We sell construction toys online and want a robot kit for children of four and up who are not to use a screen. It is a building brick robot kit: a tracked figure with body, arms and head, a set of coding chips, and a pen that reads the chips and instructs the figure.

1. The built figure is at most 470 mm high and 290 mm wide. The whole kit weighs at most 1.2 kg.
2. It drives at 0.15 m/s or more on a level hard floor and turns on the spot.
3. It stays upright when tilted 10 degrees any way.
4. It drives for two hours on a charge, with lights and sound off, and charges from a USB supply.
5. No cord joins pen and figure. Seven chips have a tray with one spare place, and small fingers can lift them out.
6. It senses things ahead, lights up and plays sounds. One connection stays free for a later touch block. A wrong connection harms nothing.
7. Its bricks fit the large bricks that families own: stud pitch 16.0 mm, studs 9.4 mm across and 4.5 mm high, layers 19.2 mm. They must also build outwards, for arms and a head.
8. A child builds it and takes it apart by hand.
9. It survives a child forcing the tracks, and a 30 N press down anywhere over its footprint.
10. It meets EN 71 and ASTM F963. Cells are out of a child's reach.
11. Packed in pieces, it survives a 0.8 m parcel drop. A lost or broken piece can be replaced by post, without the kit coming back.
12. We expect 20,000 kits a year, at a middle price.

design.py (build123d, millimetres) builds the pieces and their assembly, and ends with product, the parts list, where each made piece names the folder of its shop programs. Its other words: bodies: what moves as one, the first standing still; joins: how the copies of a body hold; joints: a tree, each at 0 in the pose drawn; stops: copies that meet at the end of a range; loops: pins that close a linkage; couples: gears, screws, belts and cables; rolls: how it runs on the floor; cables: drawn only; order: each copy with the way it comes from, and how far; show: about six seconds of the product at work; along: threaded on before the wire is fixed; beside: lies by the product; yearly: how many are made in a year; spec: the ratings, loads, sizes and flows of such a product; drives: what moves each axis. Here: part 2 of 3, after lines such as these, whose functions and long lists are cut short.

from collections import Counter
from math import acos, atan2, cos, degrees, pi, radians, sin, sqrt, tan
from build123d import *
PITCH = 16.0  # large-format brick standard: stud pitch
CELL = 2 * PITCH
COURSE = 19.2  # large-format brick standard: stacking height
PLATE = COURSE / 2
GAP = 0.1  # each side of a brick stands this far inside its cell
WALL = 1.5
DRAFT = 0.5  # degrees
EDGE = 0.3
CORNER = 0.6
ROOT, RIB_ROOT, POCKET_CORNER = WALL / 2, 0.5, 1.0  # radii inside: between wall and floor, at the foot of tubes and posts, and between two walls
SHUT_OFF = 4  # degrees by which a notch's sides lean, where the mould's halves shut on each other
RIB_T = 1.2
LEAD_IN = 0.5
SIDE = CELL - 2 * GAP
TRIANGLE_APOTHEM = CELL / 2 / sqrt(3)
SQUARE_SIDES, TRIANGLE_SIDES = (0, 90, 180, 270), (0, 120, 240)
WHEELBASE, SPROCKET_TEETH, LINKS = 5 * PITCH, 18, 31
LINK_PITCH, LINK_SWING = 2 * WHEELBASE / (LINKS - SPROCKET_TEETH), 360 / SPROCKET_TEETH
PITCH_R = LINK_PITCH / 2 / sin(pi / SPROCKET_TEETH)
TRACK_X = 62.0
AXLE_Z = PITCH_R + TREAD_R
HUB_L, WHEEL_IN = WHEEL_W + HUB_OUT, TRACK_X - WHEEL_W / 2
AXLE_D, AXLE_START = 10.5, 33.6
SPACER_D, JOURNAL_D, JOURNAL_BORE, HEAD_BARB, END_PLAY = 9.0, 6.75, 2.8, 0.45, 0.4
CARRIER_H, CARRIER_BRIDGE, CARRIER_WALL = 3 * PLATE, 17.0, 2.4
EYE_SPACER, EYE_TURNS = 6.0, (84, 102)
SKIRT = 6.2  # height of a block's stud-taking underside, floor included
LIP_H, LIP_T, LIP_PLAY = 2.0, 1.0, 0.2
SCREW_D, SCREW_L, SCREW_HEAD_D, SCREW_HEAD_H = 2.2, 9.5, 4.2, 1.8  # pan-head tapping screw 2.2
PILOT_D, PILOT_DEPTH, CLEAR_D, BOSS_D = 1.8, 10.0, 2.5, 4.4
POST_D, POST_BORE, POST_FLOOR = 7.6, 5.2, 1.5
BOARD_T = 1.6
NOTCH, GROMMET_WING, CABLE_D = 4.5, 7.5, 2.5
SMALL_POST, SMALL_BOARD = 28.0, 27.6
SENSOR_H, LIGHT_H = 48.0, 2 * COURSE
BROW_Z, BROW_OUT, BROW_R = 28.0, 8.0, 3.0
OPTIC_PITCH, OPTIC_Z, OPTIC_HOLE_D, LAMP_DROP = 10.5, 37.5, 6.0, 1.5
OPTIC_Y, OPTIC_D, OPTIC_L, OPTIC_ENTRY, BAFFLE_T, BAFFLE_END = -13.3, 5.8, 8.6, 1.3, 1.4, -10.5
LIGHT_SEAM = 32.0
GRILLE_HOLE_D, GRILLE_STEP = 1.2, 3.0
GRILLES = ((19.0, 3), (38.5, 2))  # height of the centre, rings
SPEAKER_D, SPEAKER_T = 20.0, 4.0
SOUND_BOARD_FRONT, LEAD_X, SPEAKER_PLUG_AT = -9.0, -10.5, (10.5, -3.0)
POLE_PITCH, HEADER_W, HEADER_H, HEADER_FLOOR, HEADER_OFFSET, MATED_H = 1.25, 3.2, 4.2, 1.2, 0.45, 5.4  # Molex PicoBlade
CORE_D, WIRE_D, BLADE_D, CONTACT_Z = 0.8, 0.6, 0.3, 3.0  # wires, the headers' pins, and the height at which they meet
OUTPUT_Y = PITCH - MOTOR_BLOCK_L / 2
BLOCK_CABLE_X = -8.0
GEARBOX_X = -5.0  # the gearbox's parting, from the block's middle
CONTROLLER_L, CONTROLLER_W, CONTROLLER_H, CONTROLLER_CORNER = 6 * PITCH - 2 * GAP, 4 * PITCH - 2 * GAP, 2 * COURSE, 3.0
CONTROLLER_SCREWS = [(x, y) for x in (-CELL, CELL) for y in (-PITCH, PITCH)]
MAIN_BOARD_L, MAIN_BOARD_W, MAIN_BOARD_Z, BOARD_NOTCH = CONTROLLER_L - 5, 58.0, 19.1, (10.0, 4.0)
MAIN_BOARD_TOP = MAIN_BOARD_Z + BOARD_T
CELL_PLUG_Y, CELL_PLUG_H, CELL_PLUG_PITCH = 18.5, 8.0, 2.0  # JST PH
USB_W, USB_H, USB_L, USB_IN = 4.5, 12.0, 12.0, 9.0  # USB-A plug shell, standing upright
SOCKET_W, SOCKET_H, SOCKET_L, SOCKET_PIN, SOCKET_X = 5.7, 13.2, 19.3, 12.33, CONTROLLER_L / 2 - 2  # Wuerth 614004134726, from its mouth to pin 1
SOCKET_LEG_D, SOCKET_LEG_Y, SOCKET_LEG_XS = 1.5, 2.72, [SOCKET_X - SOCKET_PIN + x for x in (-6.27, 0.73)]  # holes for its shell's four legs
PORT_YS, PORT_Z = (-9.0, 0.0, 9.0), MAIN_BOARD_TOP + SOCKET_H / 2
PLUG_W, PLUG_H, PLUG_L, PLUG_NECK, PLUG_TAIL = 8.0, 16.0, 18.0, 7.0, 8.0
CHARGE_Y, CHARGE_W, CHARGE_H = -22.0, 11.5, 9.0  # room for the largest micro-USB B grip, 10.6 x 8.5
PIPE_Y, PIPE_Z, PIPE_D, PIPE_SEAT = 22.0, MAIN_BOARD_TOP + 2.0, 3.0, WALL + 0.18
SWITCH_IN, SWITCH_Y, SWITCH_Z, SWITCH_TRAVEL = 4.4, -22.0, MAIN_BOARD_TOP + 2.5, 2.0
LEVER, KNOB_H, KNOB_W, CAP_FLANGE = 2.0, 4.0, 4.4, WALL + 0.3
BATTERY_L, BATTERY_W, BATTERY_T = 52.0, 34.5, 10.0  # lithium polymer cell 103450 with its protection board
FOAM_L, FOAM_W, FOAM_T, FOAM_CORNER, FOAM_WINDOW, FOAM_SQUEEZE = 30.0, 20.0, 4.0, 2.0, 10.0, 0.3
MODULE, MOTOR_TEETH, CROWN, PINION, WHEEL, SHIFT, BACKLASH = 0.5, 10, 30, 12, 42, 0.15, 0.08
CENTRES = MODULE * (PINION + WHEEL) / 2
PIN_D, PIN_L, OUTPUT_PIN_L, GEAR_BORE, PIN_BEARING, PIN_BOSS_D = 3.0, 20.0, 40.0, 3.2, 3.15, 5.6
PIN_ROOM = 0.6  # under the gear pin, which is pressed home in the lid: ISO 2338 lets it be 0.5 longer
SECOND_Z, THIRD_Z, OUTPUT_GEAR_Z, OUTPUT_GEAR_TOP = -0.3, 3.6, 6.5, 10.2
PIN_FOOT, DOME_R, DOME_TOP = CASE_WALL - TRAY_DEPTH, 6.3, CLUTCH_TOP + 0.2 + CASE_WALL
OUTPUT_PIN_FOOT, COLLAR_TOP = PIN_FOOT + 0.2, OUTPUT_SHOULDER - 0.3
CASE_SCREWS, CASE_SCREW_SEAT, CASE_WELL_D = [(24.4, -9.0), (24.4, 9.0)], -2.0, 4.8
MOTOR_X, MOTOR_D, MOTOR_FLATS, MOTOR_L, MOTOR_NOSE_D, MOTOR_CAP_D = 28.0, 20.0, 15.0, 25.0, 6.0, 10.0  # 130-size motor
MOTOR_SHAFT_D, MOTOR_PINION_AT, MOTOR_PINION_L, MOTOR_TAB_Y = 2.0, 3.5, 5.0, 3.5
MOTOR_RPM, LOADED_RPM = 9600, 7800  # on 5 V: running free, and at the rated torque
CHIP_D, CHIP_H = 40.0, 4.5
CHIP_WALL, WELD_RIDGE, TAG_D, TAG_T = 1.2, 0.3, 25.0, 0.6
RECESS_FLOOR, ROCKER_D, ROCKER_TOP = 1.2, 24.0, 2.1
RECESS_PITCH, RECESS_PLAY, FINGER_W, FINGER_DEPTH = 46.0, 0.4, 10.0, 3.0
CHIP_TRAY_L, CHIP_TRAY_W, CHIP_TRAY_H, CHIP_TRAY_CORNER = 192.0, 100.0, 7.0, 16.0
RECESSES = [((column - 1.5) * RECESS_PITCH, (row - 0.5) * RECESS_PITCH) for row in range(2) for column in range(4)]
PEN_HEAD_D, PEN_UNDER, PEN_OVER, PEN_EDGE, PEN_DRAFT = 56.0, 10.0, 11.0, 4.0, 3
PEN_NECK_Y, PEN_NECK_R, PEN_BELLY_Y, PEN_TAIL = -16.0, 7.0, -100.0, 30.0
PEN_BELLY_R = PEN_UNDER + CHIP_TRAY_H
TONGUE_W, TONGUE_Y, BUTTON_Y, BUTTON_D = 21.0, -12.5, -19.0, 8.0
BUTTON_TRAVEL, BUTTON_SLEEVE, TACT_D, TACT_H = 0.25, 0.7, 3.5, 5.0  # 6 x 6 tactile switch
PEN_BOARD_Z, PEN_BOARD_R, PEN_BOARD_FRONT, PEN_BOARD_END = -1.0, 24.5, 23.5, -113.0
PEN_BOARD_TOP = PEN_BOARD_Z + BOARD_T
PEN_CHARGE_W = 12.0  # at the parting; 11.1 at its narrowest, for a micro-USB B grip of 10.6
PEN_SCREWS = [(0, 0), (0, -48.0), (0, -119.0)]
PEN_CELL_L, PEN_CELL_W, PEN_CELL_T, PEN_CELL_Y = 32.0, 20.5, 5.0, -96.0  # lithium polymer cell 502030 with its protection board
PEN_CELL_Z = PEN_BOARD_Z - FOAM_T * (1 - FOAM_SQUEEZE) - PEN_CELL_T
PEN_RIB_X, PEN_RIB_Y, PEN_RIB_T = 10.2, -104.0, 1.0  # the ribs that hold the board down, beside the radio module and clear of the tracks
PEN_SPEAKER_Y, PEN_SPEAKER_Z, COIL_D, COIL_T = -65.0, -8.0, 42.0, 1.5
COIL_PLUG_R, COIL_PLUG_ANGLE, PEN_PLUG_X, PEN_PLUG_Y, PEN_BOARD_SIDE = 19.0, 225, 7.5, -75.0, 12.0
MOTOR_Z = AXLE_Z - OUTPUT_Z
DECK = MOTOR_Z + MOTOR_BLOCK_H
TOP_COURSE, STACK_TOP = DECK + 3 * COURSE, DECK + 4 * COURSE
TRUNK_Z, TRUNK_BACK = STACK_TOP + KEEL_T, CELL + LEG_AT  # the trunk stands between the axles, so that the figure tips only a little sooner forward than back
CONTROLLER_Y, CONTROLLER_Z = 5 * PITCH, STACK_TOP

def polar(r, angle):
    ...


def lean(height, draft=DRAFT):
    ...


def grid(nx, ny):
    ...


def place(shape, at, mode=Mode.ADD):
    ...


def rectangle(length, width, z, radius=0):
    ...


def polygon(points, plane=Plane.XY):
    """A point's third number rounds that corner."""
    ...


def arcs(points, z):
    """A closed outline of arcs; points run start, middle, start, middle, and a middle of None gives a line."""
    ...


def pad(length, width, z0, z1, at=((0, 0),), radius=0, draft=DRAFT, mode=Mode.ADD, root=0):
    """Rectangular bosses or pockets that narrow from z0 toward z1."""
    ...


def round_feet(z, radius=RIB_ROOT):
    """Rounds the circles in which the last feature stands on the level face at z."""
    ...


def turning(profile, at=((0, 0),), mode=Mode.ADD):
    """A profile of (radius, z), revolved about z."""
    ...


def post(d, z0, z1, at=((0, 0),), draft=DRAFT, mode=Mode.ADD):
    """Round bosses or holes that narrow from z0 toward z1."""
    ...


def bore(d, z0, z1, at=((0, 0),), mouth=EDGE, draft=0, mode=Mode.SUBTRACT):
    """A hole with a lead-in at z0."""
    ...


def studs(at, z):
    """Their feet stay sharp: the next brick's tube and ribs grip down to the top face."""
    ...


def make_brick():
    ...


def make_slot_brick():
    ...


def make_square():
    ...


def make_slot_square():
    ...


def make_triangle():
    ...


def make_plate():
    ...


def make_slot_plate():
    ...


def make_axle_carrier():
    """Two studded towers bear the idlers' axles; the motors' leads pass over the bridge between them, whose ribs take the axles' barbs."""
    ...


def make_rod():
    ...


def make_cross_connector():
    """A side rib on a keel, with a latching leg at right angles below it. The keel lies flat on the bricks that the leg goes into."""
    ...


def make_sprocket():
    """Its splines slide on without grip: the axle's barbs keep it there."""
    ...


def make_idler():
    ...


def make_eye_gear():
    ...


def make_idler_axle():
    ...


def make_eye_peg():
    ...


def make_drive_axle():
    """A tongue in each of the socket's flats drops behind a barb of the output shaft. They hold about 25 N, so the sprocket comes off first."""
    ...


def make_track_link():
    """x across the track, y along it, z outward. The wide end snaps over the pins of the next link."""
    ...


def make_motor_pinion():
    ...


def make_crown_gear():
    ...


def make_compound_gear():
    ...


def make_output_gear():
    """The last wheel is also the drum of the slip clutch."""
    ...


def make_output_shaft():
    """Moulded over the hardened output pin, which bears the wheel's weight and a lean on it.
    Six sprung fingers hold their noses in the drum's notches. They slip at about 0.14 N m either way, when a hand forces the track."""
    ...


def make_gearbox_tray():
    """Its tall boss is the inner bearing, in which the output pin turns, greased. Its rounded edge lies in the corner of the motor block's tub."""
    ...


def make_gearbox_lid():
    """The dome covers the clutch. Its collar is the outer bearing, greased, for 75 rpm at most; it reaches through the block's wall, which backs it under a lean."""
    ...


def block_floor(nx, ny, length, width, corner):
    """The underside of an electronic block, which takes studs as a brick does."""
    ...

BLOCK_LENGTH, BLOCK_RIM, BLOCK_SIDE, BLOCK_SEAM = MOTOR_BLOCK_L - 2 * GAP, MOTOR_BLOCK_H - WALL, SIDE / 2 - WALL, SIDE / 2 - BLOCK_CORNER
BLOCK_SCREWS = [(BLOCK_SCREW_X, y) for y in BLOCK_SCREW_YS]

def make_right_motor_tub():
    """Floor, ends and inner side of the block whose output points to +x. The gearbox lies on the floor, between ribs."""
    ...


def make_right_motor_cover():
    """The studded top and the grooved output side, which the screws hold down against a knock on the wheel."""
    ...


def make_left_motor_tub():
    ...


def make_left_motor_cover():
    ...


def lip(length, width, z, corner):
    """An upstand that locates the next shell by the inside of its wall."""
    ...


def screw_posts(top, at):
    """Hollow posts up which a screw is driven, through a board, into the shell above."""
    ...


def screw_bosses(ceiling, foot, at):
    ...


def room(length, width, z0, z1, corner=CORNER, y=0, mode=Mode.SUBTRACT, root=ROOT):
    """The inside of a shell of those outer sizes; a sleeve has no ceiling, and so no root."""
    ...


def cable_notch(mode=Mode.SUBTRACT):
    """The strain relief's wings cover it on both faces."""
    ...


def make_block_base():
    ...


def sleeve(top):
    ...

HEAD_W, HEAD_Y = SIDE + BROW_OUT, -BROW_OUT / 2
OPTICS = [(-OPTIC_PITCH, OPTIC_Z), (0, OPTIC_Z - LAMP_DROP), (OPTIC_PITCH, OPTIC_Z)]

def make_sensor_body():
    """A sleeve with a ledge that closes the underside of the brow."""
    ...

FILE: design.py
def make_sensor_head():
    """Two baffles stand on the board, and give emitter, lamp and receiver a cell each."""
    front = HEAD_Y - HEAD_W / 2
    with BuildPart() as head:
        pad(SIDE, HEAD_W, BROW_Z, SENSOR_H, [(0, HEAD_Y)])
        fillet(head.edges().group_by(Axis.Z)[-1].sort_by(Axis.Y)[0], BROW_R)
        fillet(head.edges().filter_by(lambda e: abs(e.center().X) > PITCH - 1 and e.center().Z > BROW_Z + 1), CORNER)
        room(SIDE, HEAD_W, BROW_Z, SENSOR_H - WALL, y=HEAD_Y)
        studs(grid(2, 2), SENSOR_H)
        screw_bosses(SENSOR_H - WALL, SMALL_POST + BOARD_T, [(0, 0)])
        pad(BAFFLE_T, BAFFLE_END - front - 1, SENSOR_H - WALL, SMALL_POST + BOARD_T, [(x * OPTIC_PITCH / 2, (BAFFLE_END + front + 1) / 2) for x in (-1, 1)])
        post(OPTIC_HOLE_D + 0.1, 0, 3, [Pos(x, front - 0.5, z) * Rot(-90, 0, 0) for x, z in OPTICS], mode=Mode.SUBTRACT)
    return head.part


def make_light_diffuser():
    return sleeve(LIGHT_SEAM)


def make_light_cap():
    size = SIDE - 2 * lean(LIGHT_SEAM - SKIRT)
    with BuildPart() as cap:
        pad(size, size, LIGHT_SEAM, LIGHT_H, radius=CORNER + 0.2)
        chamfer(cap.edges().group_by(Axis.Z)[-1], EDGE)
        room(size, size, LIGHT_SEAM, LIGHT_H - WALL)
        inner = size / 2 - WALL - LIP_PLAY
        pad(3, RIB_T, LIGHT_SEAM - LIP_H, LIGHT_H - WALL, [Rot(0, 0, a) * Pos(inner - 1.5, y) for a in SQUARE_SIDES for _, y in grid(1, 2)], draft=-DRAFT)
        pad(2, RIB_T, LIGHT_SEAM, LIGHT_H - WALL, [Rot(0, 0, a) * Pos(inner, y) for a in SQUARE_SIDES for _, y in grid(1, 2)], draft=-DRAFT)
        studs(grid(2, 2), LIGHT_H)
        screw_bosses(LIGHT_H - WALL, SMALL_POST + BOARD_T, [(0, 0)])
    return cap.part


def make_sound_shell():
    holes = [(x, z + up) for z, rings in GRILLES for ring in range(rings + 1) for k in range(max(6 * ring, 1)) for x, up in [polar(ring * GRILLE_STEP, 60 * k / max(ring, 1))]]
    with BuildPart() as shell:
        pad(SIDE, SIDE, SKIRT, SENSOR_H, radius=CORNER + 0.4)
        chamfer(shell.edges().group_by(Axis.Z)[-1], EDGE)
        room(SIDE, SIDE, SKIRT, SENSOR_H - WALL)
        cable_notch()
        studs(grid(2, 2), SENSOR_H)
        screw_bosses(SENSOR_H - WALL, SMALL_POST + BOARD_T, [(0, 0)])
        post(GRILLE_HOLE_D, 0, 3, [Pos(x, -SIDE / 2 - 0.5, z) * Rot(-90, 0, 0) for x, z in holes], draft=0, mode=Mode.SUBTRACT)
        pad(RIB_T, 1.4, SKIRT + LIP_H + 2, SENSOR_H - WALL, [(x * (SPEAKER_D / 2 + 0.9), 1.9 - SIDE / 2) for x in (-1, 1)], draft=-DRAFT)
    return shell.part


def small_board(front, back=SMALL_BOARD / 2):
    with BuildPart() as board:
        pad(SMALL_BOARD, back - front, 0, BOARD_T, [(0, (back + front) / 2)], radius=1.0, draft=0)
        post(CLEAR_D, 0, BOARD_T, draft=0, mode=Mode.SUBTRACT)
    return board.part


def make_sensor_board():
    """Short at the back, so that it goes into the head and then forward, until the lenses stand in their holes."""
    return small_board(OPTIC_Y - 2, SMALL_BOARD / 2 - OPTIC_ENTRY + 0.2)


def make_light_board():
    return small_board(-SMALL_BOARD / 2)


def make_sound_board():
    return small_board(SOUND_BOARD_FRONT)


# ================================================================ controller
def make_controller_base():
    with BuildPart() as base:
        add(block_floor(6, 4, CONTROLLER_L, CONTROLLER_W, CONTROLLER_CORNER))
        add(lip(CONTROLLER_L, CONTROLLER_W, SKIRT, CONTROLLER_CORNER))
        screw_posts(MAIN_BOARD_Z, CONTROLLER_SCREWS)
        pad(1.2, 10, SKIRT, SKIRT + 5, [(x * (BATTERY_L / 2 + 0.9), 0) for x in (-1, 1)])
        pad(10, 1.2, SKIRT, SKIRT + 5, [(x, y * (BATTERY_W / 2 + 0.9)) for x in (-15, 15) for y in (-1, 1)])
    return base.part


def end_face(side, y, z):
    """Looking into the controller's left (-1) or right (1) end: local x is down at the left and up at the right, local z runs inward."""
    return Pos(side * CONTROLLER_L / 2, y, z) * Rot(0, -90 * side, 0)


def make_controller_shell():
    with BuildPart() as shell:
        pad(CONTROLLER_L, CONTROLLER_W, SKIRT, CONTROLLER_H, radius=CONTROLLER_CORNER)
        fillet(shell.edges().group_by(Axis.Z)[-1], 1.0)
        room(CONTROLLER_L, CONTROLLER_W, SKIRT, CONTROLLER_H - WALL, CONTROLLER_CORNER)
        studs(grid(6, 4), CONTROLLER_H)
        screw_bosses(CONTROLLER_H - WALL, MAIN_BOARD_TOP, CONTROLLER_SCREWS)
        pad(USB_H + 0.8, USB_W + 0.8, 0, 3, [end_face(side, y, PORT_Z) for side in (-1, 1) for y in PORT_YS], radius=0.4, mode=Mode.SUBTRACT)
        pad(CHARGE_H, CHARGE_W, 0, 3, [end_face(1, CHARGE_Y, MAIN_BOARD_TOP + 1.4)], radius=0.8, mode=Mode.SUBTRACT)
        pad(KNOB_H + 0.5, KNOB_W + SWITCH_TRAVEL + 0.9, 0, 3, [end_face(-1, SWITCH_Y, SWITCH_Z)], radius=0.4, mode=Mode.SUBTRACT)
        post(PIPE_D, 0, 3, [end_face(1, PIPE_Y, PIPE_Z)], draft=0, mode=Mode.SUBTRACT)
    return shell.part


def make_main_board():
    with BuildPart() as board:
        pad(MAIN_BOARD_L, MAIN_BOARD_W, 0, BOARD_T, radius=2.0, draft=0)
        pad(BOARD_NOTCH[0], 2 * BOARD_NOTCH[1], 0, BOARD_T, [(0, MAIN_BOARD_W / 2)], radius=1.0, draft=0, mode=Mode.SUBTRACT)
        post(16, 0, BOARD_T, [(MAIN_BOARD_L / 2 + 7.3, PIPE_Y)], draft=0, mode=Mode.SUBTRACT)  # room for the light pipe's flange
        post(CLEAR_D, 0, BOARD_T, CONTROLLER_SCREWS, draft=0, mode=Mode.SUBTRACT)
        legs = [(end * x, y + side * SOCKET_LEG_Y) for end in (-1, 1) for x in SOCKET_LEG_XS for y in PORT_YS for side in (-1, 1)]
        post(SOCKET_LEG_D, 0, BOARD_T, legs, draft=0, mode=Mode.SUBTRACT)
    return board.part


def make_switch_cap():
    """z runs inward and x down. The flange is captive behind the wall, and the fork comes down over the switch's lever."""
    back = SWITCH_IN - 0.2
    with BuildPart() as cap:
        pad(KNOB_H, KNOB_W, CAP_FLANGE, -2.0, radius=0.6)
        chamfer(cap.edges().group_by(Axis.Z)[0], EDGE)
        pad(KNOB_H + 1.5, KNOB_W + 3 * SWITCH_TRAVEL, CAP_FLANGE, CAP_FLANGE + 1.0, [(-0.75, 0)], radius=0.6)
        pad(KNOB_H + 0.2, KNOB_W, CAP_FLANGE + 1.0, back, [(-0.2, 0)], radius=0.3)
        pad(KNOB_H, LEVER + 0.2, back, CAP_FLANGE + 0.2, [(KNOB_H / 2 - LEVER / 2 - 0.2, 0)], mode=Mode.SUBTRACT)
        pad(LEVER - 0.2, LEVER, CAP_FLANGE + 0.2, -0.8, mode=Mode.SUBTRACT)
    return cap.part


def make_light_pipe():
    """Its flange is captive between the wall and the board's edge."""
    r, back = PIPE_D / 2 + 0.03, PIPE_SEAT + 1.0
    with BuildPart() as pipe:
        turning([(0, -0.5), (r - LEAD_IN, -0.5), (r, 0), (r, PIPE_SEAT), (2.8, PIPE_SEAT), (2.8, back), (r, back), (r - 0.1, 3.7), (0, 3.7)])
    return pipe.part


def make_foam_pad():
    """Squeezed between a cell and the board above it; the window clears the radio module's plated holes."""
    with BuildPart() as foam:
        with BuildSketch() as outline:
            RectangleRounded(FOAM_L, FOAM_W, FOAM_CORNER)
            SlotCenterToCenter(FOAM_L - FOAM_W, FOAM_WINDOW, mode=Mode.SUBTRACT)
        extrude(outline.sketch, FOAM_T)
    return foam.part


# ================================================================ reader pen, chips and their tray
def make_chip_tray():
    """Each recess has a raised middle: a finger on a chip's edge tips the far edge 3 mm above the rim."""
    r, rocker, ceiling = CHIP_D / 2 + RECESS_PLAY, ROCKER_D / 2, CHIP_TRAY_H - WALL
    mouth = r + lean(CHIP_TRAY_H - RECESS_FLOOR, 2)
    notches = [(x * RECESS_PITCH, y * RECESS_PITCH / 2) for x in (-1, 1) for y in (-1, 1)]
    with BuildPart() as tray:
        pad(CHIP_TRAY_L, CHIP_TRAY_W, 0, CHIP_TRAY_H, radius=CHIP_TRAY_CORNER, draft=PEN_DRAFT)
        fillet(tray.edges().group_by(Axis.Z)[-1], WALL + LEAD_IN)
        pad(CHIP_TRAY_L - 2 * WALL, CHIP_TRAY_W - 2 * WALL, 0, ceiling, radius=CHIP_TRAY_CORNER - WALL, draft=PEN_DRAFT, mode=Mode.SUBTRACT, root=ROOT)
        turning([(0, 0), (r + WALL, 0, ROOT + RECESS_FLOOR), (r + WALL + lean(ceiling, 2), ceiling), (0, ceiling)], RECESSES)
        round_feet(ceiling, ROOT)
        pad(FINGER_W, FINGER_W + 2 * WALL, ceiling, ceiling - FINGER_DEPTH, notches, draft=2, root=ROOT + WALL)
        turning([(0, ROCKER_TOP), (rocker, ROCKER_TOP), (r - 2, RECESS_FLOOR), (r, RECESS_FLOOR, ROOT), (mouth, CHIP_TRAY_H - LEAD_IN), (mouth + LEAD_IN, CHIP_TRAY_H), (0, CHIP_TRAY_H)],
                RECESSES, Mode.SUBTRACT)
        turning([(0, 0), (r - 2, 0), (rocker, ROCKER_TOP - RECESS_FLOOR), (0, ROCKER_TOP - RECESS_FLOOR)], RECESSES, Mode.SUBTRACT)
        pad(FINGER_W, FINGER_W, CHIP_TRAY_H, CHIP_TRAY_H - FINGER_DEPTH, notches, draft=2, mode=Mode.SUBTRACT, root=ROOT)
    return tray.part


def make_chip_cap():
    with BuildPart() as cap:
        post(CHIP_D, CHIP_WALL, CHIP_H, draft=2)
        fillet(cap.edges().group_by(Axis.Z)[-1], 1.2)
        post(CHIP_D - 2 * CHIP_WALL, CHIP_WALL, CHIP_H - CHIP_WALL, draft=2, mode=Mode.SUBTRACT)
    return cap.part


def make_chip_floor():
    """The cap stands on the ridge round the spigot. Ultrasound melts the ridge, and the cap sinks onto the rim."""
    r, spigot, top, ridge = CHIP_D / 2, CHIP_D / 2 - CHIP_WALL - 0.1, 2 * CHIP_WALL, CHIP_D / 2 - CHIP_WALL / 2
    director = [(ridge + WELD_RIDGE, CHIP_WALL), (ridge + 0.05, CHIP_WALL + WELD_RIDGE), (ridge - 0.05, CHIP_WALL + WELD_RIDGE), (ridge - WELD_RIDGE, CHIP_WALL)]
    with BuildPart() as floor:
        turning([(0, 0), (r - EDGE, 0), (r, EDGE), (r, CHIP_WALL), *director, (spigot, CHIP_WALL), (spigot - 0.1, top),
                 (spigot - LIP_T, top), (spigot - LIP_T - 0.1, CHIP_WALL), (0, CHIP_WALL)])
    return floor.part


def pen_body(inset):
    """A round head at the origin, and a teardrop handle along -y; the shells part at z = 0."""
    belly = PEN_BELLY_R - inset
    with BuildPart() as body:
        for end in (PEN_OVER - inset, inset - PEN_UNDER):
            post(PEN_HEAD_D - 2 * inset, 0, end, draft=PEN_DRAFT)
        fillet(body.edges().group_by(Axis.Z)[0] + body.edges().group_by(Axis.Z)[-1], PEN_EDGE - inset)
        with BuildSketch() as handle:
            with BuildLine():
                TangentArc((belly, PEN_BELLY_Y), (PEN_NECK_R - inset, PEN_NECK_Y), tangent=(0, 1))
                Polyline((PEN_NECK_R - inset, PEN_NECK_Y), (0, PEN_NECK_Y), (0, PEN_BELLY_Y - PEN_TAIL + inset))
                EllipticalCenterArc((0, PEN_BELLY_Y), belly, PEN_TAIL - inset, start_angle=270, arc_size=90)
            make_face()
        revolve(handle.sketch, Axis.Y)
    return body.part


def pen_half(way):
    """The upper (1) or lower (-1) half of the pen's skin."""
    with BuildPart() as half:
        add(pen_body(0))
        add(pen_body(WALL), mode=Mode.SUBTRACT)
        split(bisect_by=Plane.XY, keep=Keep.TOP if way > 0 else Keep.BOTTOM)
    return half.part


def charge_notch(way, mode=Mode.SUBTRACT):
    pad(PEN_CHARGE_W, 8, 0, PEN_BOARD_TOP + 1.4 + way * CHARGE_H / 2, [(0, PEN_HEAD_D / 2)], draft=SHUT_OFF, mode=mode)


def tongue(gap, mode):
    """The handle's share of the upper half: it reaches into the head and carries the button."""
    with BuildPart() as share:
        pad(TONGUE_W + 2 * gap, 40, 0, 2 * PEN_BELLY_R, [(0, TONGUE_Y + gap - 20)], radius=5.0)
        pad(PEN_HEAD_D, 2 * PEN_HEAD_D, 0, 2 * PEN_BELLY_R, [(0, -1.5 * PEN_HEAD_D - 2)], draft=0)
    add(share.part, mode=mode)


def pen_screw_seat(at):
    return PEN_BOARD_Z if at[1] > PEN_BOARD_END else PEN_BOARD_TOP


def make_pen_base():
    deep, seat = -PEN_BELLY_R, [(0, PEN_SPEAKER_Y)]
    guides = [Rot(0, 0, a) * Pos(PEN_BOARD_R + 2.3, 0) for a in (30, 150, 210, 330)] + [Pos(x * 14.5, PEN_BELLY_Y) for x in (-1, 1)]
    with BuildPart() as base:
        with BuildPart() as fittings:
            for at in PEN_SCREWS:
                post(POST_D, pen_screw_seat(at), deep, [at], draft=-DRAFT)
            post(SPEAKER_D + 0.4, PEN_SPEAKER_Z, deep, seat, draft=-DRAFT)
            post(SPEAKER_D - 2.4, PEN_SPEAKER_Z, deep, seat, mode=Mode.SUBTRACT)
            pad(PEN_CELL_W, 1.0, PEN_CELL_Z, deep, [(0, PEN_CELL_Y + y) for y in (-8, 8)], draft=-DRAFT)
            pad(8, 1.0, PEN_CELL_Z + 3, deep, [(0, PEN_CELL_Y + y * (PEN_CELL_L / 2 + 0.8)) for y in (-1, 1)], draft=-DRAFT)
            pad(4, 1.0, 0, deep, guides, draft=-DRAFT)
            pad(4, RIB_T, PEN_BOARD_Z, deep, [(0, BUTTON_Y + 2)], draft=-DRAFT)  # takes the thumb's force under the switch
            add(pen_body(WALL / 2), mode=Mode.INTERSECT)
        with BuildPart():
            pad(4, 1.0, 0, LIP_H, guides)
            add(pen_body(WALL + LIP_PLAY), mode=Mode.INTERSECT)
        add(pen_half(-1))
        charge_notch(-1)
        for at in PEN_SCREWS:
            post(POST_BORE, pen_screw_seat(at) - POST_FLOOR, deep, [at], draft=-DRAFT, mode=Mode.SUBTRACT)
            post(CLEAR_D, pen_screw_seat(at) - POST_FLOOR, pen_screw_seat(at), [at], draft=0, mode=Mode.SUBTRACT)
        post(1.5, PEN_SPEAKER_Z, deep, [Pos(0, PEN_SPEAKER_Y) * Pos(*polar(4 * (k > 0), 60 * k)) for k in range(7)], draft=0, mode=Mode.SUBTRACT)
    return base.part


def make_pen_top():
    """Two ribs hold the board's tail down on the foam pad, and so the cell in its pocket."""
    with BuildPart() as top:
        post(BOSS_D, PEN_BOARD_TOP, PEN_BELLY_R, PEN_SCREWS[1:], draft=-DRAFT)
        pad(2 * (PEN_BELLY_R - PEN_RIB_X), PEN_RIB_T, PEN_BOARD_TOP, PEN_BELLY_R, [(x * PEN_BELLY_R, PEN_RIB_Y) for x in (-1, 1)], draft=-DRAFT)
        add(pen_body(WALL / 2), mode=Mode.INTERSECT)
        add(pen_half(1))
        tongue(0, Mode.INTERSECT)
        bore(PILOT_D, PEN_BOARD_TOP, PEN_BOARD_TOP + 9, PEN_SCREWS[1:], draft=DRAFT)
        post(BUTTON_D + 0.5, PEN_OVER - 2 * WALL, PEN_OVER, [(0, BUTTON_Y)], mode=Mode.SUBTRACT)
    return top.part


def make_pen_dome():
    with BuildPart() as dome:
        add(pen_half(1))
        tongue(GAP, Mode.SUBTRACT)
        charge_notch(1)
        screw_bosses(PEN_OVER - WALL, PEN_BOARD_TOP, PEN_SCREWS[:1])
    return dome.part


BUTTON_FLANGE = PEN_OVER - WALL - 0.5


def make_pen_button():
    """It stands on the switch's plunger, and its flange is captive under the pen's top."""
    r, foot, top = BUTTON_D / 2, PEN_BOARD_TOP + TACT_H, PEN_OVER + 1.8
    with BuildPart() as button:
        turning([(0, BUTTON_FLANGE - 1), (r + 0.9, BUTTON_FLANGE - 1), (r + 0.9, BUTTON_FLANGE), (r, BUTTON_FLANGE), (r - 0.05, top), (0, top)])
        fillet(button.edges().group_by(Axis.Z)[-1], 1.5)
        post(TACT_D + 2.4, BUTTON_FLANGE - 1, foot - BUTTON_SLEEVE)
        post(TACT_D + 0.2, foot - BUTTON_SLEEVE, foot, mode=Mode.SUBTRACT)
        post(TACT_D - 0.9, foot, top - WALL, mode=Mode.SUBTRACT)
    return button.part


def make_pen_board():
    side = [(7, -20), (7, -30), (PEN_BOARD_SIDE, -62), (PEN_BOARD_SIDE, PEN_BOARD_END)]
    with BuildPart() as board:
        with BuildSketch() as outline:
            Circle(PEN_BOARD_R)
            add(polygon([*((-x, y) for x, y in side), *reversed(side)]))
            split(bisect_by=Plane.XZ.offset(-PEN_BOARD_FRONT))
            fillet(outline.vertices(), 1.0)
        extrude(outline.sketch, BOARD_T)
        post(CLEAR_D, 0, BOARD_T, PEN_SCREWS[:2], draft=0, mode=Mode.SUBTRACT)
    return board.part


# ================================================================ bought parts
def make_screw(length):
    with BuildPart() as screw:
        r, head = SCREW_D / 2, SCREW_HEAD_D / 2
        turning([(0, -length), (0.2, -length), (r, 1.8 - length), (r, 0), (head, 0), (head, 1.0), (1.4, SCREW_HEAD_H), (0, SCREW_HEAD_H)])
        pad(2.2, 0.5, SCREW_HEAD_H, 0.7, [Rot(0, 0, 0), Rot(0, 0, 90)], draft=5, mode=Mode.SUBTRACT)
    return screw.part


def make_gear_pin(length=PIN_L):
    with BuildPart() as pin:
        Cylinder(PIN_D / 2, length, align=(Align.CENTER, Align.CENTER, Align.MIN))
        chamfer(pin.edges().filter_by(GeomType.CIRCLE), 0.2)
    return pin.part


def make_motor():
    """Shaft along +z from the front face; the flats face x."""
    with BuildPart() as motor:
        post(MOTOR_D, 0, -MOTOR_L, draft=0)
        pad(MOTOR_FLATS, MOTOR_D + 1, 0, -MOTOR_L, draft=0, mode=Mode.INTERSECT)
        fillet(motor.edges().group_by(Axis.Z)[0], 1.2)
        post(MOTOR_NOSE_D, 0, 1.6, draft=0)
        post(MOTOR_CAP_D, -MOTOR_L, -MOTOR_L - 2, draft=0)
        pad(3.0, 0.4, -MOTOR_L - 2, -MOTOR_L - 4.5, [(0, y * MOTOR_TAB_Y) for y in (-1, 1)], draft=0)
        post(MOTOR_SHAFT_D + 0.1, 1.6, -MOTOR_L, draft=0, mode=Mode.SUBTRACT)
        post(13.2, -2, 3 - MOTOR_L, draft=0, mode=Mode.SUBTRACT)
    return motor.part


def make_motor_rotor():
    with BuildPart() as rotor:
        post(MOTOR_SHAFT_D, 0.1 - MOTOR_L, 9.5, draft=0)
        post(12.4, -2.1, 3.1 - MOTOR_L, draft=0)
    return rotor.part


def make_capacitor():
    with BuildPart() as capacitor:
        post(4.4, -1.1, 1.1, draft=0)
        fillet(capacitor.edges().filter_by(GeomType.CIRCLE), 0.8)
        Cylinder(0.3, 2 * MOTOR_TAB_Y - 0.4, rotation=(90, 0, 0))
    return capacitor.part


def make_strain_relief():
    """Moulded on the lead; z runs out through the wall, whose outer face is at z = 0."""
    with BuildPart() as relief:
        pad(NOTCH - 0.05, NOTCH - 0.05, -WALL - 0.4, 0.1, draft=0)
        pad(NOTCH - 0.05, GROMMET_WING, -WALL - 0.4, -WALL - 1.6, draft=0)
        pad(NOTCH - 0.05, GROMMET_WING, 0.1, 1.3, radius=1.0, draft=0)
        post(NOTCH - 0.1, 1.3, 4.5, draft=5)
        post(CABLE_D + 0.1, -WALL - 2, 5, draft=0, mode=Mode.SUBTRACT)
    return relief.part


def make_usb_socket():
    """z runs into the socket from its mouth."""
    with BuildPart() as socket:
        pad(SOCKET_H, SOCKET_W, 0, SOCKET_L, draft=0)
        pad(USB_H, USB_W, 0, USB_IN, draft=0, mode=Mode.SUBTRACT)
        pad(USB_H - 1.4, 1.6, 0.5, USB_IN, [(0, 0.9)], draft=0)
    return socket.part


def make_usb_plug():
    back = USB_IN - USB_L
    with BuildPart() as plug:
        pad(PLUG_H, PLUG_W, back, back - PLUG_L, radius=2.0, draft=0)
        loft([rectangle(PLUG_H, PLUG_W, back - PLUG_L, 2.0), rectangle(7.0, 6.0, back - PLUG_L - PLUG_NECK, 2.8)], ruled=True)
        tail = back - PLUG_L - PLUG_NECK
        turning([(0, tail), *[(r - 0.25 * k, tail - 2 * k - z) for k in range(4) for r, z in ((2.4, 0), (2.4, 0.7), (2.9, 0.7), (2.9, 2))], (0, tail - PLUG_TAIL)])
        pad(USB_H, USB_W, back, USB_IN, draft=0)
        pad(USB_H - 1.0, 1.8, 0, USB_IN, [(0, 0.9)], draft=0, mode=Mode.SUBTRACT)
    return plug.part


def make_battery(length=BATTERY_L, width=BATTERY_W, thickness=BATTERY_T):
    with BuildPart() as battery:
        pad(length, width, 0, thickness, radius=1.5, draft=0)
        fillet(battery.edges().group_by(Axis.Z)[-1], 1.0)
    return battery.part


def keyed_housing(width, z0, z1, mode=Mode.ADD):
    pad(width, 3.6, z0, z1, draft=0, mode=mode)
    pad(2.4, 1.4, z0, z1, [(0, -1.8)], draft=0, mode=mode)


def make_cell_socket():
    with BuildPart() as socket:
        pad(8.0, 5.0, 0, 6.0, draft=0)
        keyed_housing(6.8, 1.2, 6.0, Mode.SUBTRACT)
    return socket.part


def make_cell_plug():
    with BuildPart() as plug:
        keyed_housing(6.85, 1.2, CELL_PLUG_H)
    return plug.part


def pole_places(poles):
    return [(k - (poles - 1) / 2) * POLE_PITCH for k in range(poles)]


def pole_housing(poles, grip, z0, z1, mode=Mode.ADD):
    width = (poles - 1) * POLE_PITCH + 1.6 + grip
    pad(width, HEADER_W - 1.2, z0, z1, [(0, HEADER_OFFSET)], draft=0, mode=mode)
    pad(width - 1.4, 1.2, z0, z1, [(0, HEADER_OFFSET + HEADER_W / 2 - 0.6)], draft=0, mode=mode)


def pole_cavities(poles):
    """In each, a wire's crimped contact meets one of the header's pins."""
    post(CORE_D + 0.1, MATED_H, 0, [(x, HEADER_OFFSET) for x in pole_places(poles)], draft=0, mode=Mode.SUBTRACT)


def make_header(poles):
    """Its pins stand in a row on x, the first toward -x; the key lies toward +y."""
    with BuildPart() as header:
        pad((poles - 1) * POLE_PITCH + 3.0, HEADER_W, 0, HEADER_H, [(0, HEADER_OFFSET)], draft=0)
        pole_housing(poles, 0, HEADER_FLOOR, HEADER_H, Mode.SUBTRACT)
        pole_cavities(poles)
    return header.part


def make_wire_plug(poles):
    with BuildPart() as plug:
        pole_housing(poles, 0.05, HEADER_FLOOR, MATED_H)
        pole_cavities(poles)
    return plug.part


def make_switch():
    """Angled slide switch; z runs back from its face."""
    with BuildPart() as switch:
        pad(5.0, 9.0, 0, 4.4, draft=0)
        pad(3.2, 4.2 + SWITCH_TRAVEL, 0.5, 2.2, draft=0, mode=Mode.SUBTRACT)
        pad(LEVER + 0.2, LEVER + SWITCH_TRAVEL, 0, 0.5, draft=0, mode=Mode.SUBTRACT)
    return switch.part


def make_switch_slider():
    with BuildPart() as slider:
        pad(3.1, 4.0, 0.55, 2.15, draft=0)
        pad(LEVER, LEVER, 0.55, -2.2, draft=0)
    return slider.part


def make_speaker():
    with BuildPart() as speaker:
        r = SPEAKER_D / 2
        turning([(0, 1.0), (r - 3, 1.0), (r - 1.2, 0), (r, 0), (r, 2.0), (r - 3, 2.4), (r - 4, SPEAKER_T), (0, SPEAKER_T)])
    return speaker.part


def make_tact_switch():
    with BuildPart() as switch:
        pad(6.0, 6.0, 0, 3.6, draft=0)
        turning([(0, 2.2 - BUTTON_TRAVEL), (2.3, 2.2 - BUTTON_TRAVEL), (2.3, 3.0), (1.8, 3.0), (1.8, 3.6), (0, 3.6)], mode=Mode.SUBTRACT)
    return switch.part


def make_tact_plunger():
    with BuildPart() as plunger:
        turning([(0, 2.2), (2.25, 2.2), (2.25, 3.0), (TACT_D / 2, 3.0), (TACT_D / 2, TACT_H), (0, TACT_H)])
    return plunger.part


def make_reader_coil():
    with BuildPart() as coil:
        turning([(COIL_D / 2 - COIL_T, 0), (COIL_D / 2, 0), (COIL_D / 2, COIL_T), (COIL_D / 2 - COIL_T, COIL_T)])
    return coil.part


def make_tag():
    with BuildPart() as tag:
        post(TAG_D, 0, TAG_T, draft=0)
    return tag.part


def make_optic(height, sleeved):
    """A 5 mm lamp body that looks along -y from a right-angle holder, whose black sleeve, if it has one, reaches to the lens's tip."""
    r, forward = OPTIC_D / 2, [Pos(0, -1.5, height) * Rot(90, 0, 0)]
    with BuildPart() as optic:
        lens = arcs([(0, 0), None, (r, 0), None, (r, 1), None, (2.5, 1), None, (2.5, OPTIC_L - 2.5), (1.77, OPTIC_L - 0.73), (0, OPTIC_L), None], 0)
        place(revolve(lens, Axis.Y, mode=Mode.PRIVATE), [Pos(0, -1.5, height) * Rot(0, 0, 180)])
        if sleeved:
            turning([(2.4, 0), (r, 0), (r, OPTIC_L), (2.4, OPTIC_L)], forward)
        pad(OPTIC_D + 0.2, 3.6, 0, height + 3, draft=0)
    return optic.part


# ================================================================ the build
EN, NW, WS, SE = 0, 90, 180, 270  # the two sides on which a square's ribs lie


def flat(x, y, z, turn=EN):
    """Studs up; x and y in stud pitches."""
    return Pos(x * PITCH, y * PITCH, z) * Rot(0, 0, turn)


def upright(x, row, turn=EN, lift=0):
    """Studs forward in the trunk's wall; x in stud pitches, rows from the trunk's foot, lift toward the front."""
    return Pos(x * PITCH, TRUNK_BACK - lift, TRUNK_Z + (row + 0.5) * CELL) * Rot(90, 0, 0) * Rot(0, 0, turn)


def horn(side, step, turn):
    """Triangles stand point to side in a strip beside the head."""
    out = 2 * CELL + TRIANGLE_APOTHEM * (1 + step % 2)
    return upright(side * out / PITCH, 6 + step / 2, turn)


HORN_COLOURS = ("Red", "Blue", "Green", "Yellow", "Black")
BASE_BRICKS = [  # in the order of building
    *[("Yellow brick", flat(x, y, DECK)) for y in (4, 2) for x in (1, -1)],
    ("Yellow brick", flat(-1, 0, DECK, NW)), ("Yellow brick", flat(1, 0, DECK, SE)),
    *[("Yellow brick", flat(x, 6, DECK)) for x in (-1, 1)],
    ("Red slot brick", flat(1, -2, DECK)), ("Green brick", flat(-1, -2, DECK)),
    *[("Yellow slot plate", flat(x, -1, DECK + COURSE)) for x in (-1, 1)],
    ("Yellow slot plate", flat(0, -1, DECK + COURSE + PLATE)),
    *[("Blue brick", flat(x, y, DECK + COURSE, NW)) for y in (5, 3, 1) for x in (-1, 1)],
    *[("Yellow brick", flat(x, y, DECK + 2 * COURSE)) for y in (6, 4) for x in (1, -1)],
    *[("Yellow slot plate", flat(x, 2, DECK + 2 * COURSE + z)) for z in (0, PLATE) for x in (1, -1)],  # their holes take the barbs of the trunk's legs
    ("Red slot brick", flat(0, 0, DECK + 2 * COURSE)),
    *[("Red brick", flat(x, y, TOP_COURSE)) for y in (5, 3) for x in (1, -1)],
    *[("Red slot square", flat(x, y, TOP_COURSE)) for x, y in ((-1, 1), (1, 1), (0, -1))],
    *[("Black rod", flat(x, 1, TOP_COURSE)) for x in (-2, 2)],
]

TRUNK_BRICKS = [
    ("Blue slot brick", upright(-1, 0)), ("Blue brick", upright(1, 0, NW)),
    ("Blue slot brick", upright(1, 1)), ("Blue brick", upright(-1, 1, SE)),
    ("Yellow rod", upright(-1, 1.5, 90)), ("Green rod", upright(1, 1.5, 90)),
    ("Red slot brick", upright(-1, 2)), ("Red slot brick", upright(1, 2)),
    ("Green brick", upright(-3, 2)), ("Yellow plate", upright(-5, 2, SE, PLATE)), ("Green brick", upright(-7, 2, SE)),
    ("Green brick", upright(3, 2, NW)), ("Yellow plate", upright(5, 2, WS, PLATE)), ("Yellow brick", upright(7, 2, WS)),
    ("Red brick", upright(1, 3, SE)), ("Red brick", upright(-1, 3, SE)),
    ("Red brick", upright(-1, 4, WS)), ("Red brick", upright(1, 4, WS)),
    ("Yellow square", upright(1, 5, WS)), ("Yellow slot square", upright(-1, 5)),
    ("Yellow square", upright(-1, 6, WS)), ("Yellow square", upright(1, 6, WS)),
    ("Yellow plate", upright(-3, 6, NW, PLATE)), ("Yellow plate", upright(3, 6, NW, PLATE)),
    ("Yellow brick", upright(-3, 5)), ("Yellow brick", upright(3, 5, NW)),
    *[(f"{colour} triangle", horn(-1, k, turn)) for k, (colour, turn) in enumerate(zip(HORN_COLOURS, (120, 60, 120, 60, 0)))],
    *[(f"{colour} triangle", horn(1, k, turn)) for k, (colour, turn) in enumerate(zip(HORN_COLOURS, (180, 240, 300, 240, 300)))],
    ("Blue slot brick", upright(-1, 0, lift=COURSE)), ("Blue slot brick", upright(1, 0, lift=COURSE)), ("Black rod", upright(0, 0, lift=COURSE)),
]
BRICKS = [*BASE_BRICKS, *TRUNK_BRICKS]
_count = Counter()
BRICK_COPIES = [f"{name}-{_count.update([name]) or _count[name]}" for name, _ in BRICKS]

KINDS = {  # sides, ribs, distance to a side, height, studs
    "brick": (SQUARE_SIDES, (0, 90), PITCH, COURSE, True), "slot brick": (SQUARE_SIDES, (), PITCH, COURSE, True),
    "square": (SQUARE_SIDES, (0, 90), PITCH, COURSE, False), "slot square": (SQUARE_SIDES, (), PITCH, COURSE, False),
    "plate": (SQUARE_SIDES, (0, 90), PITCH, PLATE, True), "slot plate": (SQUARE_SIDES, (), PITCH, PLATE, True),
    "triangle": (TRIANGLE_SIDES, (0,), TRIANGLE_APOTHEM, COURSE, False), "rod": ((0,), (0,), 0, COURSE, False),
}


def kind(name):
    return name.split(" ", 1)[1]


def bricks(name):
    return [where for other, where in BRICKS if other == name]


def brick_at(where):
    return next(copy for copy, (name, other) in zip(BRICK_COPIES, BRICKS) if (other.position - where.position).length < 0.01)


def stacked(first, second):
    """Whether the first brick has its studs in the second."""
    _, _, _, height, studded = KINDS[kind(first[0])]
    x, y, z = (seen := first[1].inverse() * second[1]).position
    return studded and kind(second[0]) != "rod" and seen.z_axis.direction.Z > 0.99 and abs(z - height) < 0.01 and max(abs(x), abs(y)) < CELL - 1


def ribbed(first, second):
    """Whether the first brick has a rib in one of the second's slots."""
    (_, ribs, out, height, _), (sides, taken, other_out, other_height, _) = KINDS[kind(first[0])], KINDS[kind(second[0])]
    top = first[1].inverse() * second[1] * Pos(0, 0, other_height)
    slots = [(top * Pos(*polar(other_out, angle))).position for angle in sides if angle not in taken]
    return any((slot - Vector(*polar(out, angle), height)).length < 0.01 for slot in slots for angle in ribs)


def meshing(teeth, turn, toward):
    """The turn at which a pinion meshes with a wheel that stands at that turn."""
    return toward + 180 + 180 / PINION + (toward - turn) * teeth / PINION


def track_links(side):
    """The links round one track, from the foot of the idler rearward and up."""
    half, pins = SPROCKET_TEETH / 2, []
    straight = WHEELBASE / LINK_PITCH
    for k in range(LINKS):
        way, run = (1, k) if k < LINKS / 2 else (-1, k - LINKS / 2)
        y, z = polar(PITCH_R, 180 * max(run - straight, 0) / half - 90)
        pins.append((WHEELBASE / 2 + way * (min(run, straight) * LINK_PITCH - WHEELBASE / 2 + y), way * z))
    pins = pins[int(straight):] + pins[:int(straight)]
    return [Pos(side * TRACK_X, y, AXLE_Z + z) * Rot(degrees(atan2(w - z, v - y)), 0, 0) * Rot(0, 180, 0) for (y, z), (v, w) in zip(pins, pins[1:] + pins[:1])]


SIDES = {"left": -1, "right": 1}
outward = lambda side, x, y=0: Location(Plane((side * x, y, AXLE_Z), x_dir=(0, 1, 0), z_dir=(side, 0, 0)))
MOTOR_BLOCKS = {side: Pos(side * PITCH, -OUTPUT_Y, MOTOR_Z) for side in SIDES.values()}
GEARBOXES = [outward(side, PITCH + GEARBOX_X) for side in SIDES.values()]
THIRD_TURN = meshing(WHEEL, 0, 0)
SECOND_TURN = meshing(WHEEL, THIRD_TURN, 180)
CROWN_TURN = meshing(WHEEL, SECOND_TURN, 0)
MOTOR = Pos(MOTOR_X, 0, 0) * Rot(0, -90, 0)
MOTOR_PINION = MOTOR * Pos(0, 0, MOTOR_PINION_AT) * Rot(0, 0, 180 + 180 / MOTOR_TEETH - CROWN_TURN * CROWN / MOTOR_TEETH)
CONTROLLER = Pos(0, CONTROLLER_Y, CONTROLLER_Z)
SENSOR, LIGHT, SOUND = SMALL_BLOCKS = [flat(0, -3, DECK + COURSE), upright(-7, 2, 90, COURSE), upright(7, 2, 0, COURSE)]
SMALL_RELIEF = Pos(-SIDE / 2, 0, SKIRT + NOTCH / 2) * Rot(0, -90, 0)
MOTOR_RELIEFS = [block * Location(Plane((side * BLOCK_CABLE_X, BLOCK_LENGTH / 2 - 0.2, BLOCK_RIM - NOTCH / 2), x_dir=(0, 0, 1), z_dir=(0, 1, 0)))
                 for side, block in MOTOR_BLOCKS.items()]
RELIEFS = [*MOTOR_RELIEFS, *(block * SMALL_RELIEF for block in SMALL_BLOCKS)]
PORTS = [CONTROLLER * end_face(side, y, PORT_Z) * Pos(0, 0, CONTROLLER_L / 2 - SOCKET_X) for side in SIDES.values() for y in PORT_YS]
USED_PORTS = (0, 1, 3, 4, 2)  # left motor, right motor, infrared, light, sound
SWITCH = CONTROLLER * end_face(-1, SWITCH_Y, SWITCH_Z)
SLIDER = SWITCH * Pos(0, -SWITCH_TRAVEL / 2, 0)
CELL_PLUG = CONTROLLER * Pos(0, CELL_PLUG_Y, MAIN_BOARD_TOP)
EYES = [upright(side * 3, 6, 0, COURSE) for side in SIDES.values()]
CHIP_TRAY = Pos(260, 110, 0) * Rot(0, 0, 10)
CHIPS = [CHIP_TRAY * Pos(x, y, ROCKER_TOP) for k, (x, y) in enumerate(RECESSES) if k != 2]
PEN = CHIP_TRAY * Pos(*RECESSES[0], PEN_BELLY_R) * Rot(0, 0, 5)
PEN_SWITCH = PEN * Pos(0, BUTTON_Y, PEN_BOARD_TOP)
UP = Rot(180, 0, 0)
SHELL_SCREWS = [
    *[block * Pos(side * x, y, SKIRT - WALL) * UP for side, block in MOTOR_BLOCKS.items() for x, y in BLOCK_SCREWS],
    *[block * Pos(0, 0, SMALL_POST - POST_FLOOR) * UP for block in SMALL_BLOCKS],
    *[CONTROLLER * Pos(x, y, MAIN_BOARD_Z - POST_FLOOR) * UP for x, y in CONTROLLER_SCREWS],
    *[PEN * Pos(*at, pen_screw_seat(at) - POST_FLOOR) * UP for at in PEN_SCREWS],
]
ON_BOARD = Pos(0, 0, SMALL_POST + BOARD_T)
SPEAKER = SOUND * Pos(0, WALL - SIDE / 2, SKIRT) * Rot(-DRAFT, 0, 0) * Pos(0, 0.02, GRILLES[0][0] - SKIRT) * Rot(-90, 0, 0)
LEAD_HEADER = Pos(LEAD_X, 0, SMALL_POST) * UP * Rot(0, 0, -90)  # in a small block, hanging under its board
SPEAKER_HEADER = Pos(*SPEAKER_PLUG_AT, SMALL_POST) * UP * Rot(0, 0, 90)
COIL_HEADER, PEN_SPEAKER_HEADER, PEN_CELL_HEADER = (  # in the pen, standing on its board with their keys toward its edge
    Pos(*at, PEN_BOARD_TOP) * Rot(0, 0, toward - 90)
    for at, toward in ((polar(COIL_PLUG_R, COIL_PLUG_ANGLE), COIL_PLUG_ANGLE), ((-PEN_PLUG_X, PEN_PLUG_Y), 180), ((PEN_PLUG_X, PEN_PLUG_Y), 0)))
HEADERS = {2: [SOUND * SPEAKER_HEADER, PEN * PEN_SPEAKER_HEADER, PEN * COIL_HEADER], 3: [PEN * PEN_CELL_HEADER], 4: [block * LEAD_HEADER for block in SMALL_BLOCKS]}

if __name__ == "__main__":
    brick, slot_brick, square, triangle, rod, link = make_brick(), make_slot_brick(), make_square(), make_triangle(), make_rod(), make_track_link()
    plate, slot_square, connector, sprocket, idler = make_plate(), make_slot_square(), make_cross_connector(), make_sprocket(), make_idler()
    slot_plate, speaker, foam, chip_cap, chip_floor, tag = make_slot_plate(), make_speaker(), make_foam_pad(), make_chip_cap(), make_chip_floor(), make_tag()
    drive_axle, idler_axle, eye_gear, eye_peg, base = make_drive_axle(), make_idler_axle(), make_eye_gear(), make_eye_peg(), make_block_base()
    tray, lid, motor, rotor, pinion, crown = make_gearbox_tray(), make_gearbox_lid(), make_motor(), make_motor_rotor(), make_motor_pinion(), make_crown_gear()
    compound, output_gear, output_shaft, pin, capacitor = make_compound_gear(), make_output_gear(), make_output_shaft(), make_gear_pin(), make_capacitor()
    screw, output_pin, relief, socket, plug = make_screw(SCREW_L), make_gear_pin(OUTPUT_PIN_L), make_strain_relief(), make_usb_socket(), make_usb_plug()
    optics = [SENSOR * ON_BOARD * Pos(x, OPTIC_Y) * make_optic(z - SMALL_POST - BOARD_T, sleeved=x != 0) for x, z in OPTICS]
    assembly = Compound(children=[
        MOTOR_BLOCKS[-1] * make_left_motor_tub(),  # Left motor tub-1
        MOTOR_BLOCKS[-1] * make_left_motor_cover(),  # Left motor cover-1
        MOTOR_BLOCKS[1] * make_right_motor_tub(),  # Right motor tub-1
        MOTOR_BLOCKS[1] * make_right_motor_cover(),  # Right motor cover-1
        *[box * tray for box in GEARBOXES],  # Gearbox tray
        *[box * lid for box in GEARBOXES],  # Gearbox lid
        *[box * MOTOR * motor for box in GEARBOXES],  # Motor
        *[box * MOTOR * rotor for box in GEARBOXES],  # Motor rotor
        *[box * Pos(MOTOR_X + MOTOR_L + 4.3, 0, 0) * capacitor for box in GEARBOXES],  # Capacitor
        *[box * MOTOR_PINION * pinion for box in GEARBOXES],  # Motor pinion
        *[box * Pos(CENTRES, 0, 0) * Rot(0, 0, CROWN_TURN) * crown for box in GEARBOXES],  # Crown gear
        *[box * Pos(0, 0, SECOND_Z) * Rot(0, 0, SECOND_TURN) * compound for box in GEARBOXES],  # Second gear
        *[box * Pos(CENTRES, 0, THIRD_Z) * Rot(0, 0, THIRD_TURN) * compound for box in GEARBOXES],  # Third gear
        *[box * output_gear for box in GEARBOXES],  # Output gear
        *[box * output_shaft for box in GEARBOXES],  # Output shaft
        *[box * Pos(CENTRES, 0, PIN_FOOT + PIN_ROOM) * pin for box in GEARBOXES],  # Gear pin
        *[box * Pos(0, 0, OUTPUT_PIN_FOOT) * output_pin for box in GEARBOXES],  # Output pin
        *[box * Pos(x, y, CASE_SCREW_SEAT) * UP * screw for box in GEARBOXES for x, y in CASE_SCREWS],  # Gearbox screw
        *[outward(side, AXLE_START) * drive_axle for side in SIDES.values()],  # Drive axle
        outward(-1, WHEEL_IN) * Rot(0, 0, 90) * sprocket,  # Blue sprocket-1
        outward(1, WHEEL_IN) * Rot(0, 0, 90) * sprocket,  # Red sprocket-1
        Pos(0, WHEELBASE, DECK - CARRIER_H) * make_axle_carrier(),  # Axle carrier-1
        *[outward(side, CELL - GAP, WHEELBASE) * idler_axle for side in SIDES.values()],  # Idler axle
        *[outward(side, WHEEL_IN, WHEELBASE) * Rot(0, 0, 90 + 180 / SPROCKET_TEETH) * idler for side in SIDES.values()],  # Idler
        *[where * link for side in SIDES.values() for where in track_links(side)],  # Track link
        *[where * brick for where in bricks("Yellow brick")],  # Yellow brick
        *[where * brick for where in bricks("Red brick")],  # Red brick
        *[where * brick for where in bricks("Blue brick")],  # Blue brick
        *[where * brick for where in bricks("Green brick")],  # Green brick
        *[where * slot_brick for where in bricks("Red slot brick")],  # Red slot brick
        *[where * slot_brick for where in bricks("Blue slot brick")],  # Blue slot brick
        *[where * square for where in bricks("Yellow square")],  # Yellow square
        *[where * slot_square for where in bricks("Yellow slot square")],  # Yellow slot square
        *[where * slot_square for where in bricks("Red slot square")],  # Red slot square
        *[where * plate for where in bricks("Yellow plate")],  # Yellow plate
        *[where * slot_plate for where in bricks("Yellow slot plate")],  # Yellow slot plate
        *[where * triangle for where in bricks("Red triangle")],  # Red triangle
        *[where * triangle for where in bricks("Blue triangle")],  # Blue triangle
        *[where * triangle for where in bricks("Green triangle")],  # Green triangle
        *[where * triangle for where in bricks("Yellow triangle")],  # Yellow triangle
        *[where * triangle for where in bricks("Black triangle")],  # Black triangle
        *[where * rod for where in bricks("Yellow rod")],  # Yellow rod
        *[where * rod for where in bricks("Green rod")],  # Green rod
        *[where * rod for where in bricks("Black rod")],  # Black rod
        *[upright(side, -0.5, 90) * connector for side in SIDES.values()],  # Cross connector
        *[eye * eye_peg for eye in EYES],  # Eye peg
        *[eye * Pos(0, 0, EYE_SPACER + END_PLAY / 2) * Rot(0, 0, turn) * eye_gear for eye, turn in zip(EYES, EYE_TURNS)],  # Eye gear
        SENSOR * base,  # Sensor base-1
        SENSOR * make_sensor_body(),  # Sensor body-1
        SENSOR * make_sensor_head(),  # Sensor head-1
        SENSOR * Pos(0, 0, SMALL_POST) * make_sensor_board(),  # Sensor board-1
        optics[0],  # Infrared emitter-1
        optics[1],  # Sensor lamp-1
        optics[2],  # Infrared receiver-1
        LIGHT * base,  # Light base-1
        LIGHT * make_light_diffuser(),  # Light diffuser-1
        LIGHT * make_light_cap(),  # Light cap-1
        LIGHT * ON_BOARD * UP * make_light_board(),  # Light board-1
        SOUND * base,  # Sound base-1
        SOUND * make_sound_shell(),  # Sound shell-1
        SOUND * Pos(0, 0, SMALL_POST) * make_sound_board(),  # Sound board-1
        SPEAKER * speaker,  # Speaker-1
        CONTROLLER * make_controller_base(),  # Controller base-1
        CONTROLLER * make_controller_shell(),  # Controller shell-1
        CONTROLLER * Pos(0, 0, MAIN_BOARD_Z) * make_main_board(),  # Main board-1
        CONTROLLER * Pos(0, 0, SKIRT) * make_battery(),  # Battery-1
        CONTROLLER * Pos(0, 0, SKIRT + BATTERY_T) * foam,  # Foam pad-1
        CELL_PLUG * make_cell_socket(),  # Cell socket-1
        CELL_PLUG * make_cell_plug(),  # Cell plug-1
        SWITCH * Pos(0, 0, SWITCH_IN) * make_switch(),  # Main switch-1
        SLIDER * Pos(0, 0, SWITCH_IN) * make_switch_slider(),  # Switch slider-1
        SLIDER * make_switch_cap(),  # Switch cap-1
        CONTROLLER * end_face(1, PIPE_Y, PIPE_Z) * make_light_pipe(),  # Light pipe-1
        CHIP_TRAY * make_chip_tray(),  # Chip tray-1
        *[chip * chip_floor for chip in CHIPS],  # Chip floor
        *[chip * Pos(0, 0, CHIP_WALL) * tag for chip in CHIPS],  # Tag
        *[chip * Pos(0, 0, WELD_RIDGE) * chip_cap for chip in CHIPS],  # Chip cap
        PEN * make_pen_base(),  # Pen base-1
        PEN * make_pen_top(),  # Pen top-1
        PEN * make_pen_dome(),  # Pen dome-1
        PEN * Pos(0, BUTTON_Y) * make_pen_button(),  # Pen button-1
        PEN * Pos(0, 0, PEN_BOARD_Z) * make_pen_board(),  # Pen board-1
        PEN_SWITCH * make_tact_switch(),  # Pen switch-1
        PEN_SWITCH * make_tact_plunger(),  # Switch plunger-1
        PEN * Pos(0, 0, WALL - PEN_UNDER) * make_reader_coil(),  # Reader coil-1
        PEN * Pos(0, PEN_SPEAKER_Y, PEN_SPEAKER_Z) * speaker,  # Speaker-2
        PEN * Pos(0, PEN_CELL_Y, PEN_CELL_Z) * Rot(0, 0, 90) * make_battery(PEN_CELL_L, PEN_CELL_W, PEN_CELL_T),  # Pen cell-1
        PEN * Pos(0, PEN_CELL_Y, PEN_CELL_Z + PEN_CELL_T) * Rot(0, 0, 90) * foam,  # Foam pad-2
        *[where * make_header(2) for where in HEADERS[2]],  # Two-pole header
        *[where * make_wire_plug(2) for where in HEADERS[2]],  # Two-pole plug
        *[where * make_header(3) for where in HEADERS[3]],  # Three-pole header
        *[where * make_wire_plug(3) for where in HEADERS[3]],  # Three-pole plug
        *[where * make_header(4) for where in HEADERS[4]],  # Four-pole header
        *[where * make_wire_plug(4) for where in HEADERS[4]],  # Four-pole plug
        *[port * socket for port in PORTS],  # USB socket
        *[PORTS[k] * plug for k in USED_PORTS],  # USB plug
        *[where * relief for where in RELIEFS],  # Strain relief
        *[where * screw for where in SHELL_SCREWS],  # Shell screw
    ])


# ================================================================ the product
COLOURS = {"Red": "#c8202a", "Yellow": "#ffd21c", "Blue": "#3f78e0", "Green": "#23944f", "Black": "#262626", "purple": "#41357f", "teal": "#4cb4cf",
           "coral": "#f2564a", "mint": "#259a7e", "lilac": "#5c76d0", "white": "#f2f2f0", "grey": "#8d908f", "orange": "#fb5a14", "pale grey": "#e2e2dc"}
FORWARD, REARWARD, ABOVE, BELOW = [0, -1, 0], [0, 1, 0], [0, 0, 1], [0, 0, -1]


def moulded(folder, colour, material="ABS"):
    return {"folder": folder, "material": material, "finish": f"{COLOURS[colour]} plastic"}


def bought(name, finish, grams, material="steel"):
    return {"bought": name, "finish": finish, "grams": grams, "material": material}


def put(copies, way=None, travel=30):
    return {"put": copies if isinstance(copies, list) else [copies], **({"from": list(way), "travel": travel} if way else {})}


def laid(k):
    """A brick comes from above its studs, unless it only takes the ribs of bricks that are there: those it meets from below."""
    where, slotted = BRICKS[k][1], any(ribbed(other, BRICKS[k]) for other in BRICKS[:k])
    return put(BRICK_COPIES[k], where.z_axis.direction * (-1 if slotted else 1))


def hinge(name, at, axis, on="frame", **words):
    return {"name": name, "type": "hinge", "on": on, "moves": name, "at": list(at), "axis": axis, **words}


ACETAL = "acetal (POM)"
MOTOR_NAME = f"DC motor, 130 size, 5 V, {MOTOR_RPM} rpm, 0.9 A and 3.5 mN m at stall, knurled shaft"
TACT_NAME = "tactile switch 6 x 6 x 5, sprung, 3.5 N, 12 V 50 mA"
SWITCH_NAME = "angled slide switch, 2 mm travel, 6 V 0.3 A"
POLES = {"Two": 2, "Three": 3, "Four": 4}
pieces = {
    **{name: moulded(kind(name).replace(" ", "_"), name.split()[0], ACETAL if kind(name) == "rod" else "ABS") for name, _ in BRICKS},
    "Axle carrier": moulded("axle_carrier", "Yellow"), "Cross connector": moulded("cross_connector", "Black", ACETAL),
    "Blue sprocket": moulded("sprocket", "Blue"), "Red sprocket": moulded("sprocket", "Red"), "Idler": moulded("idler", "Green"),
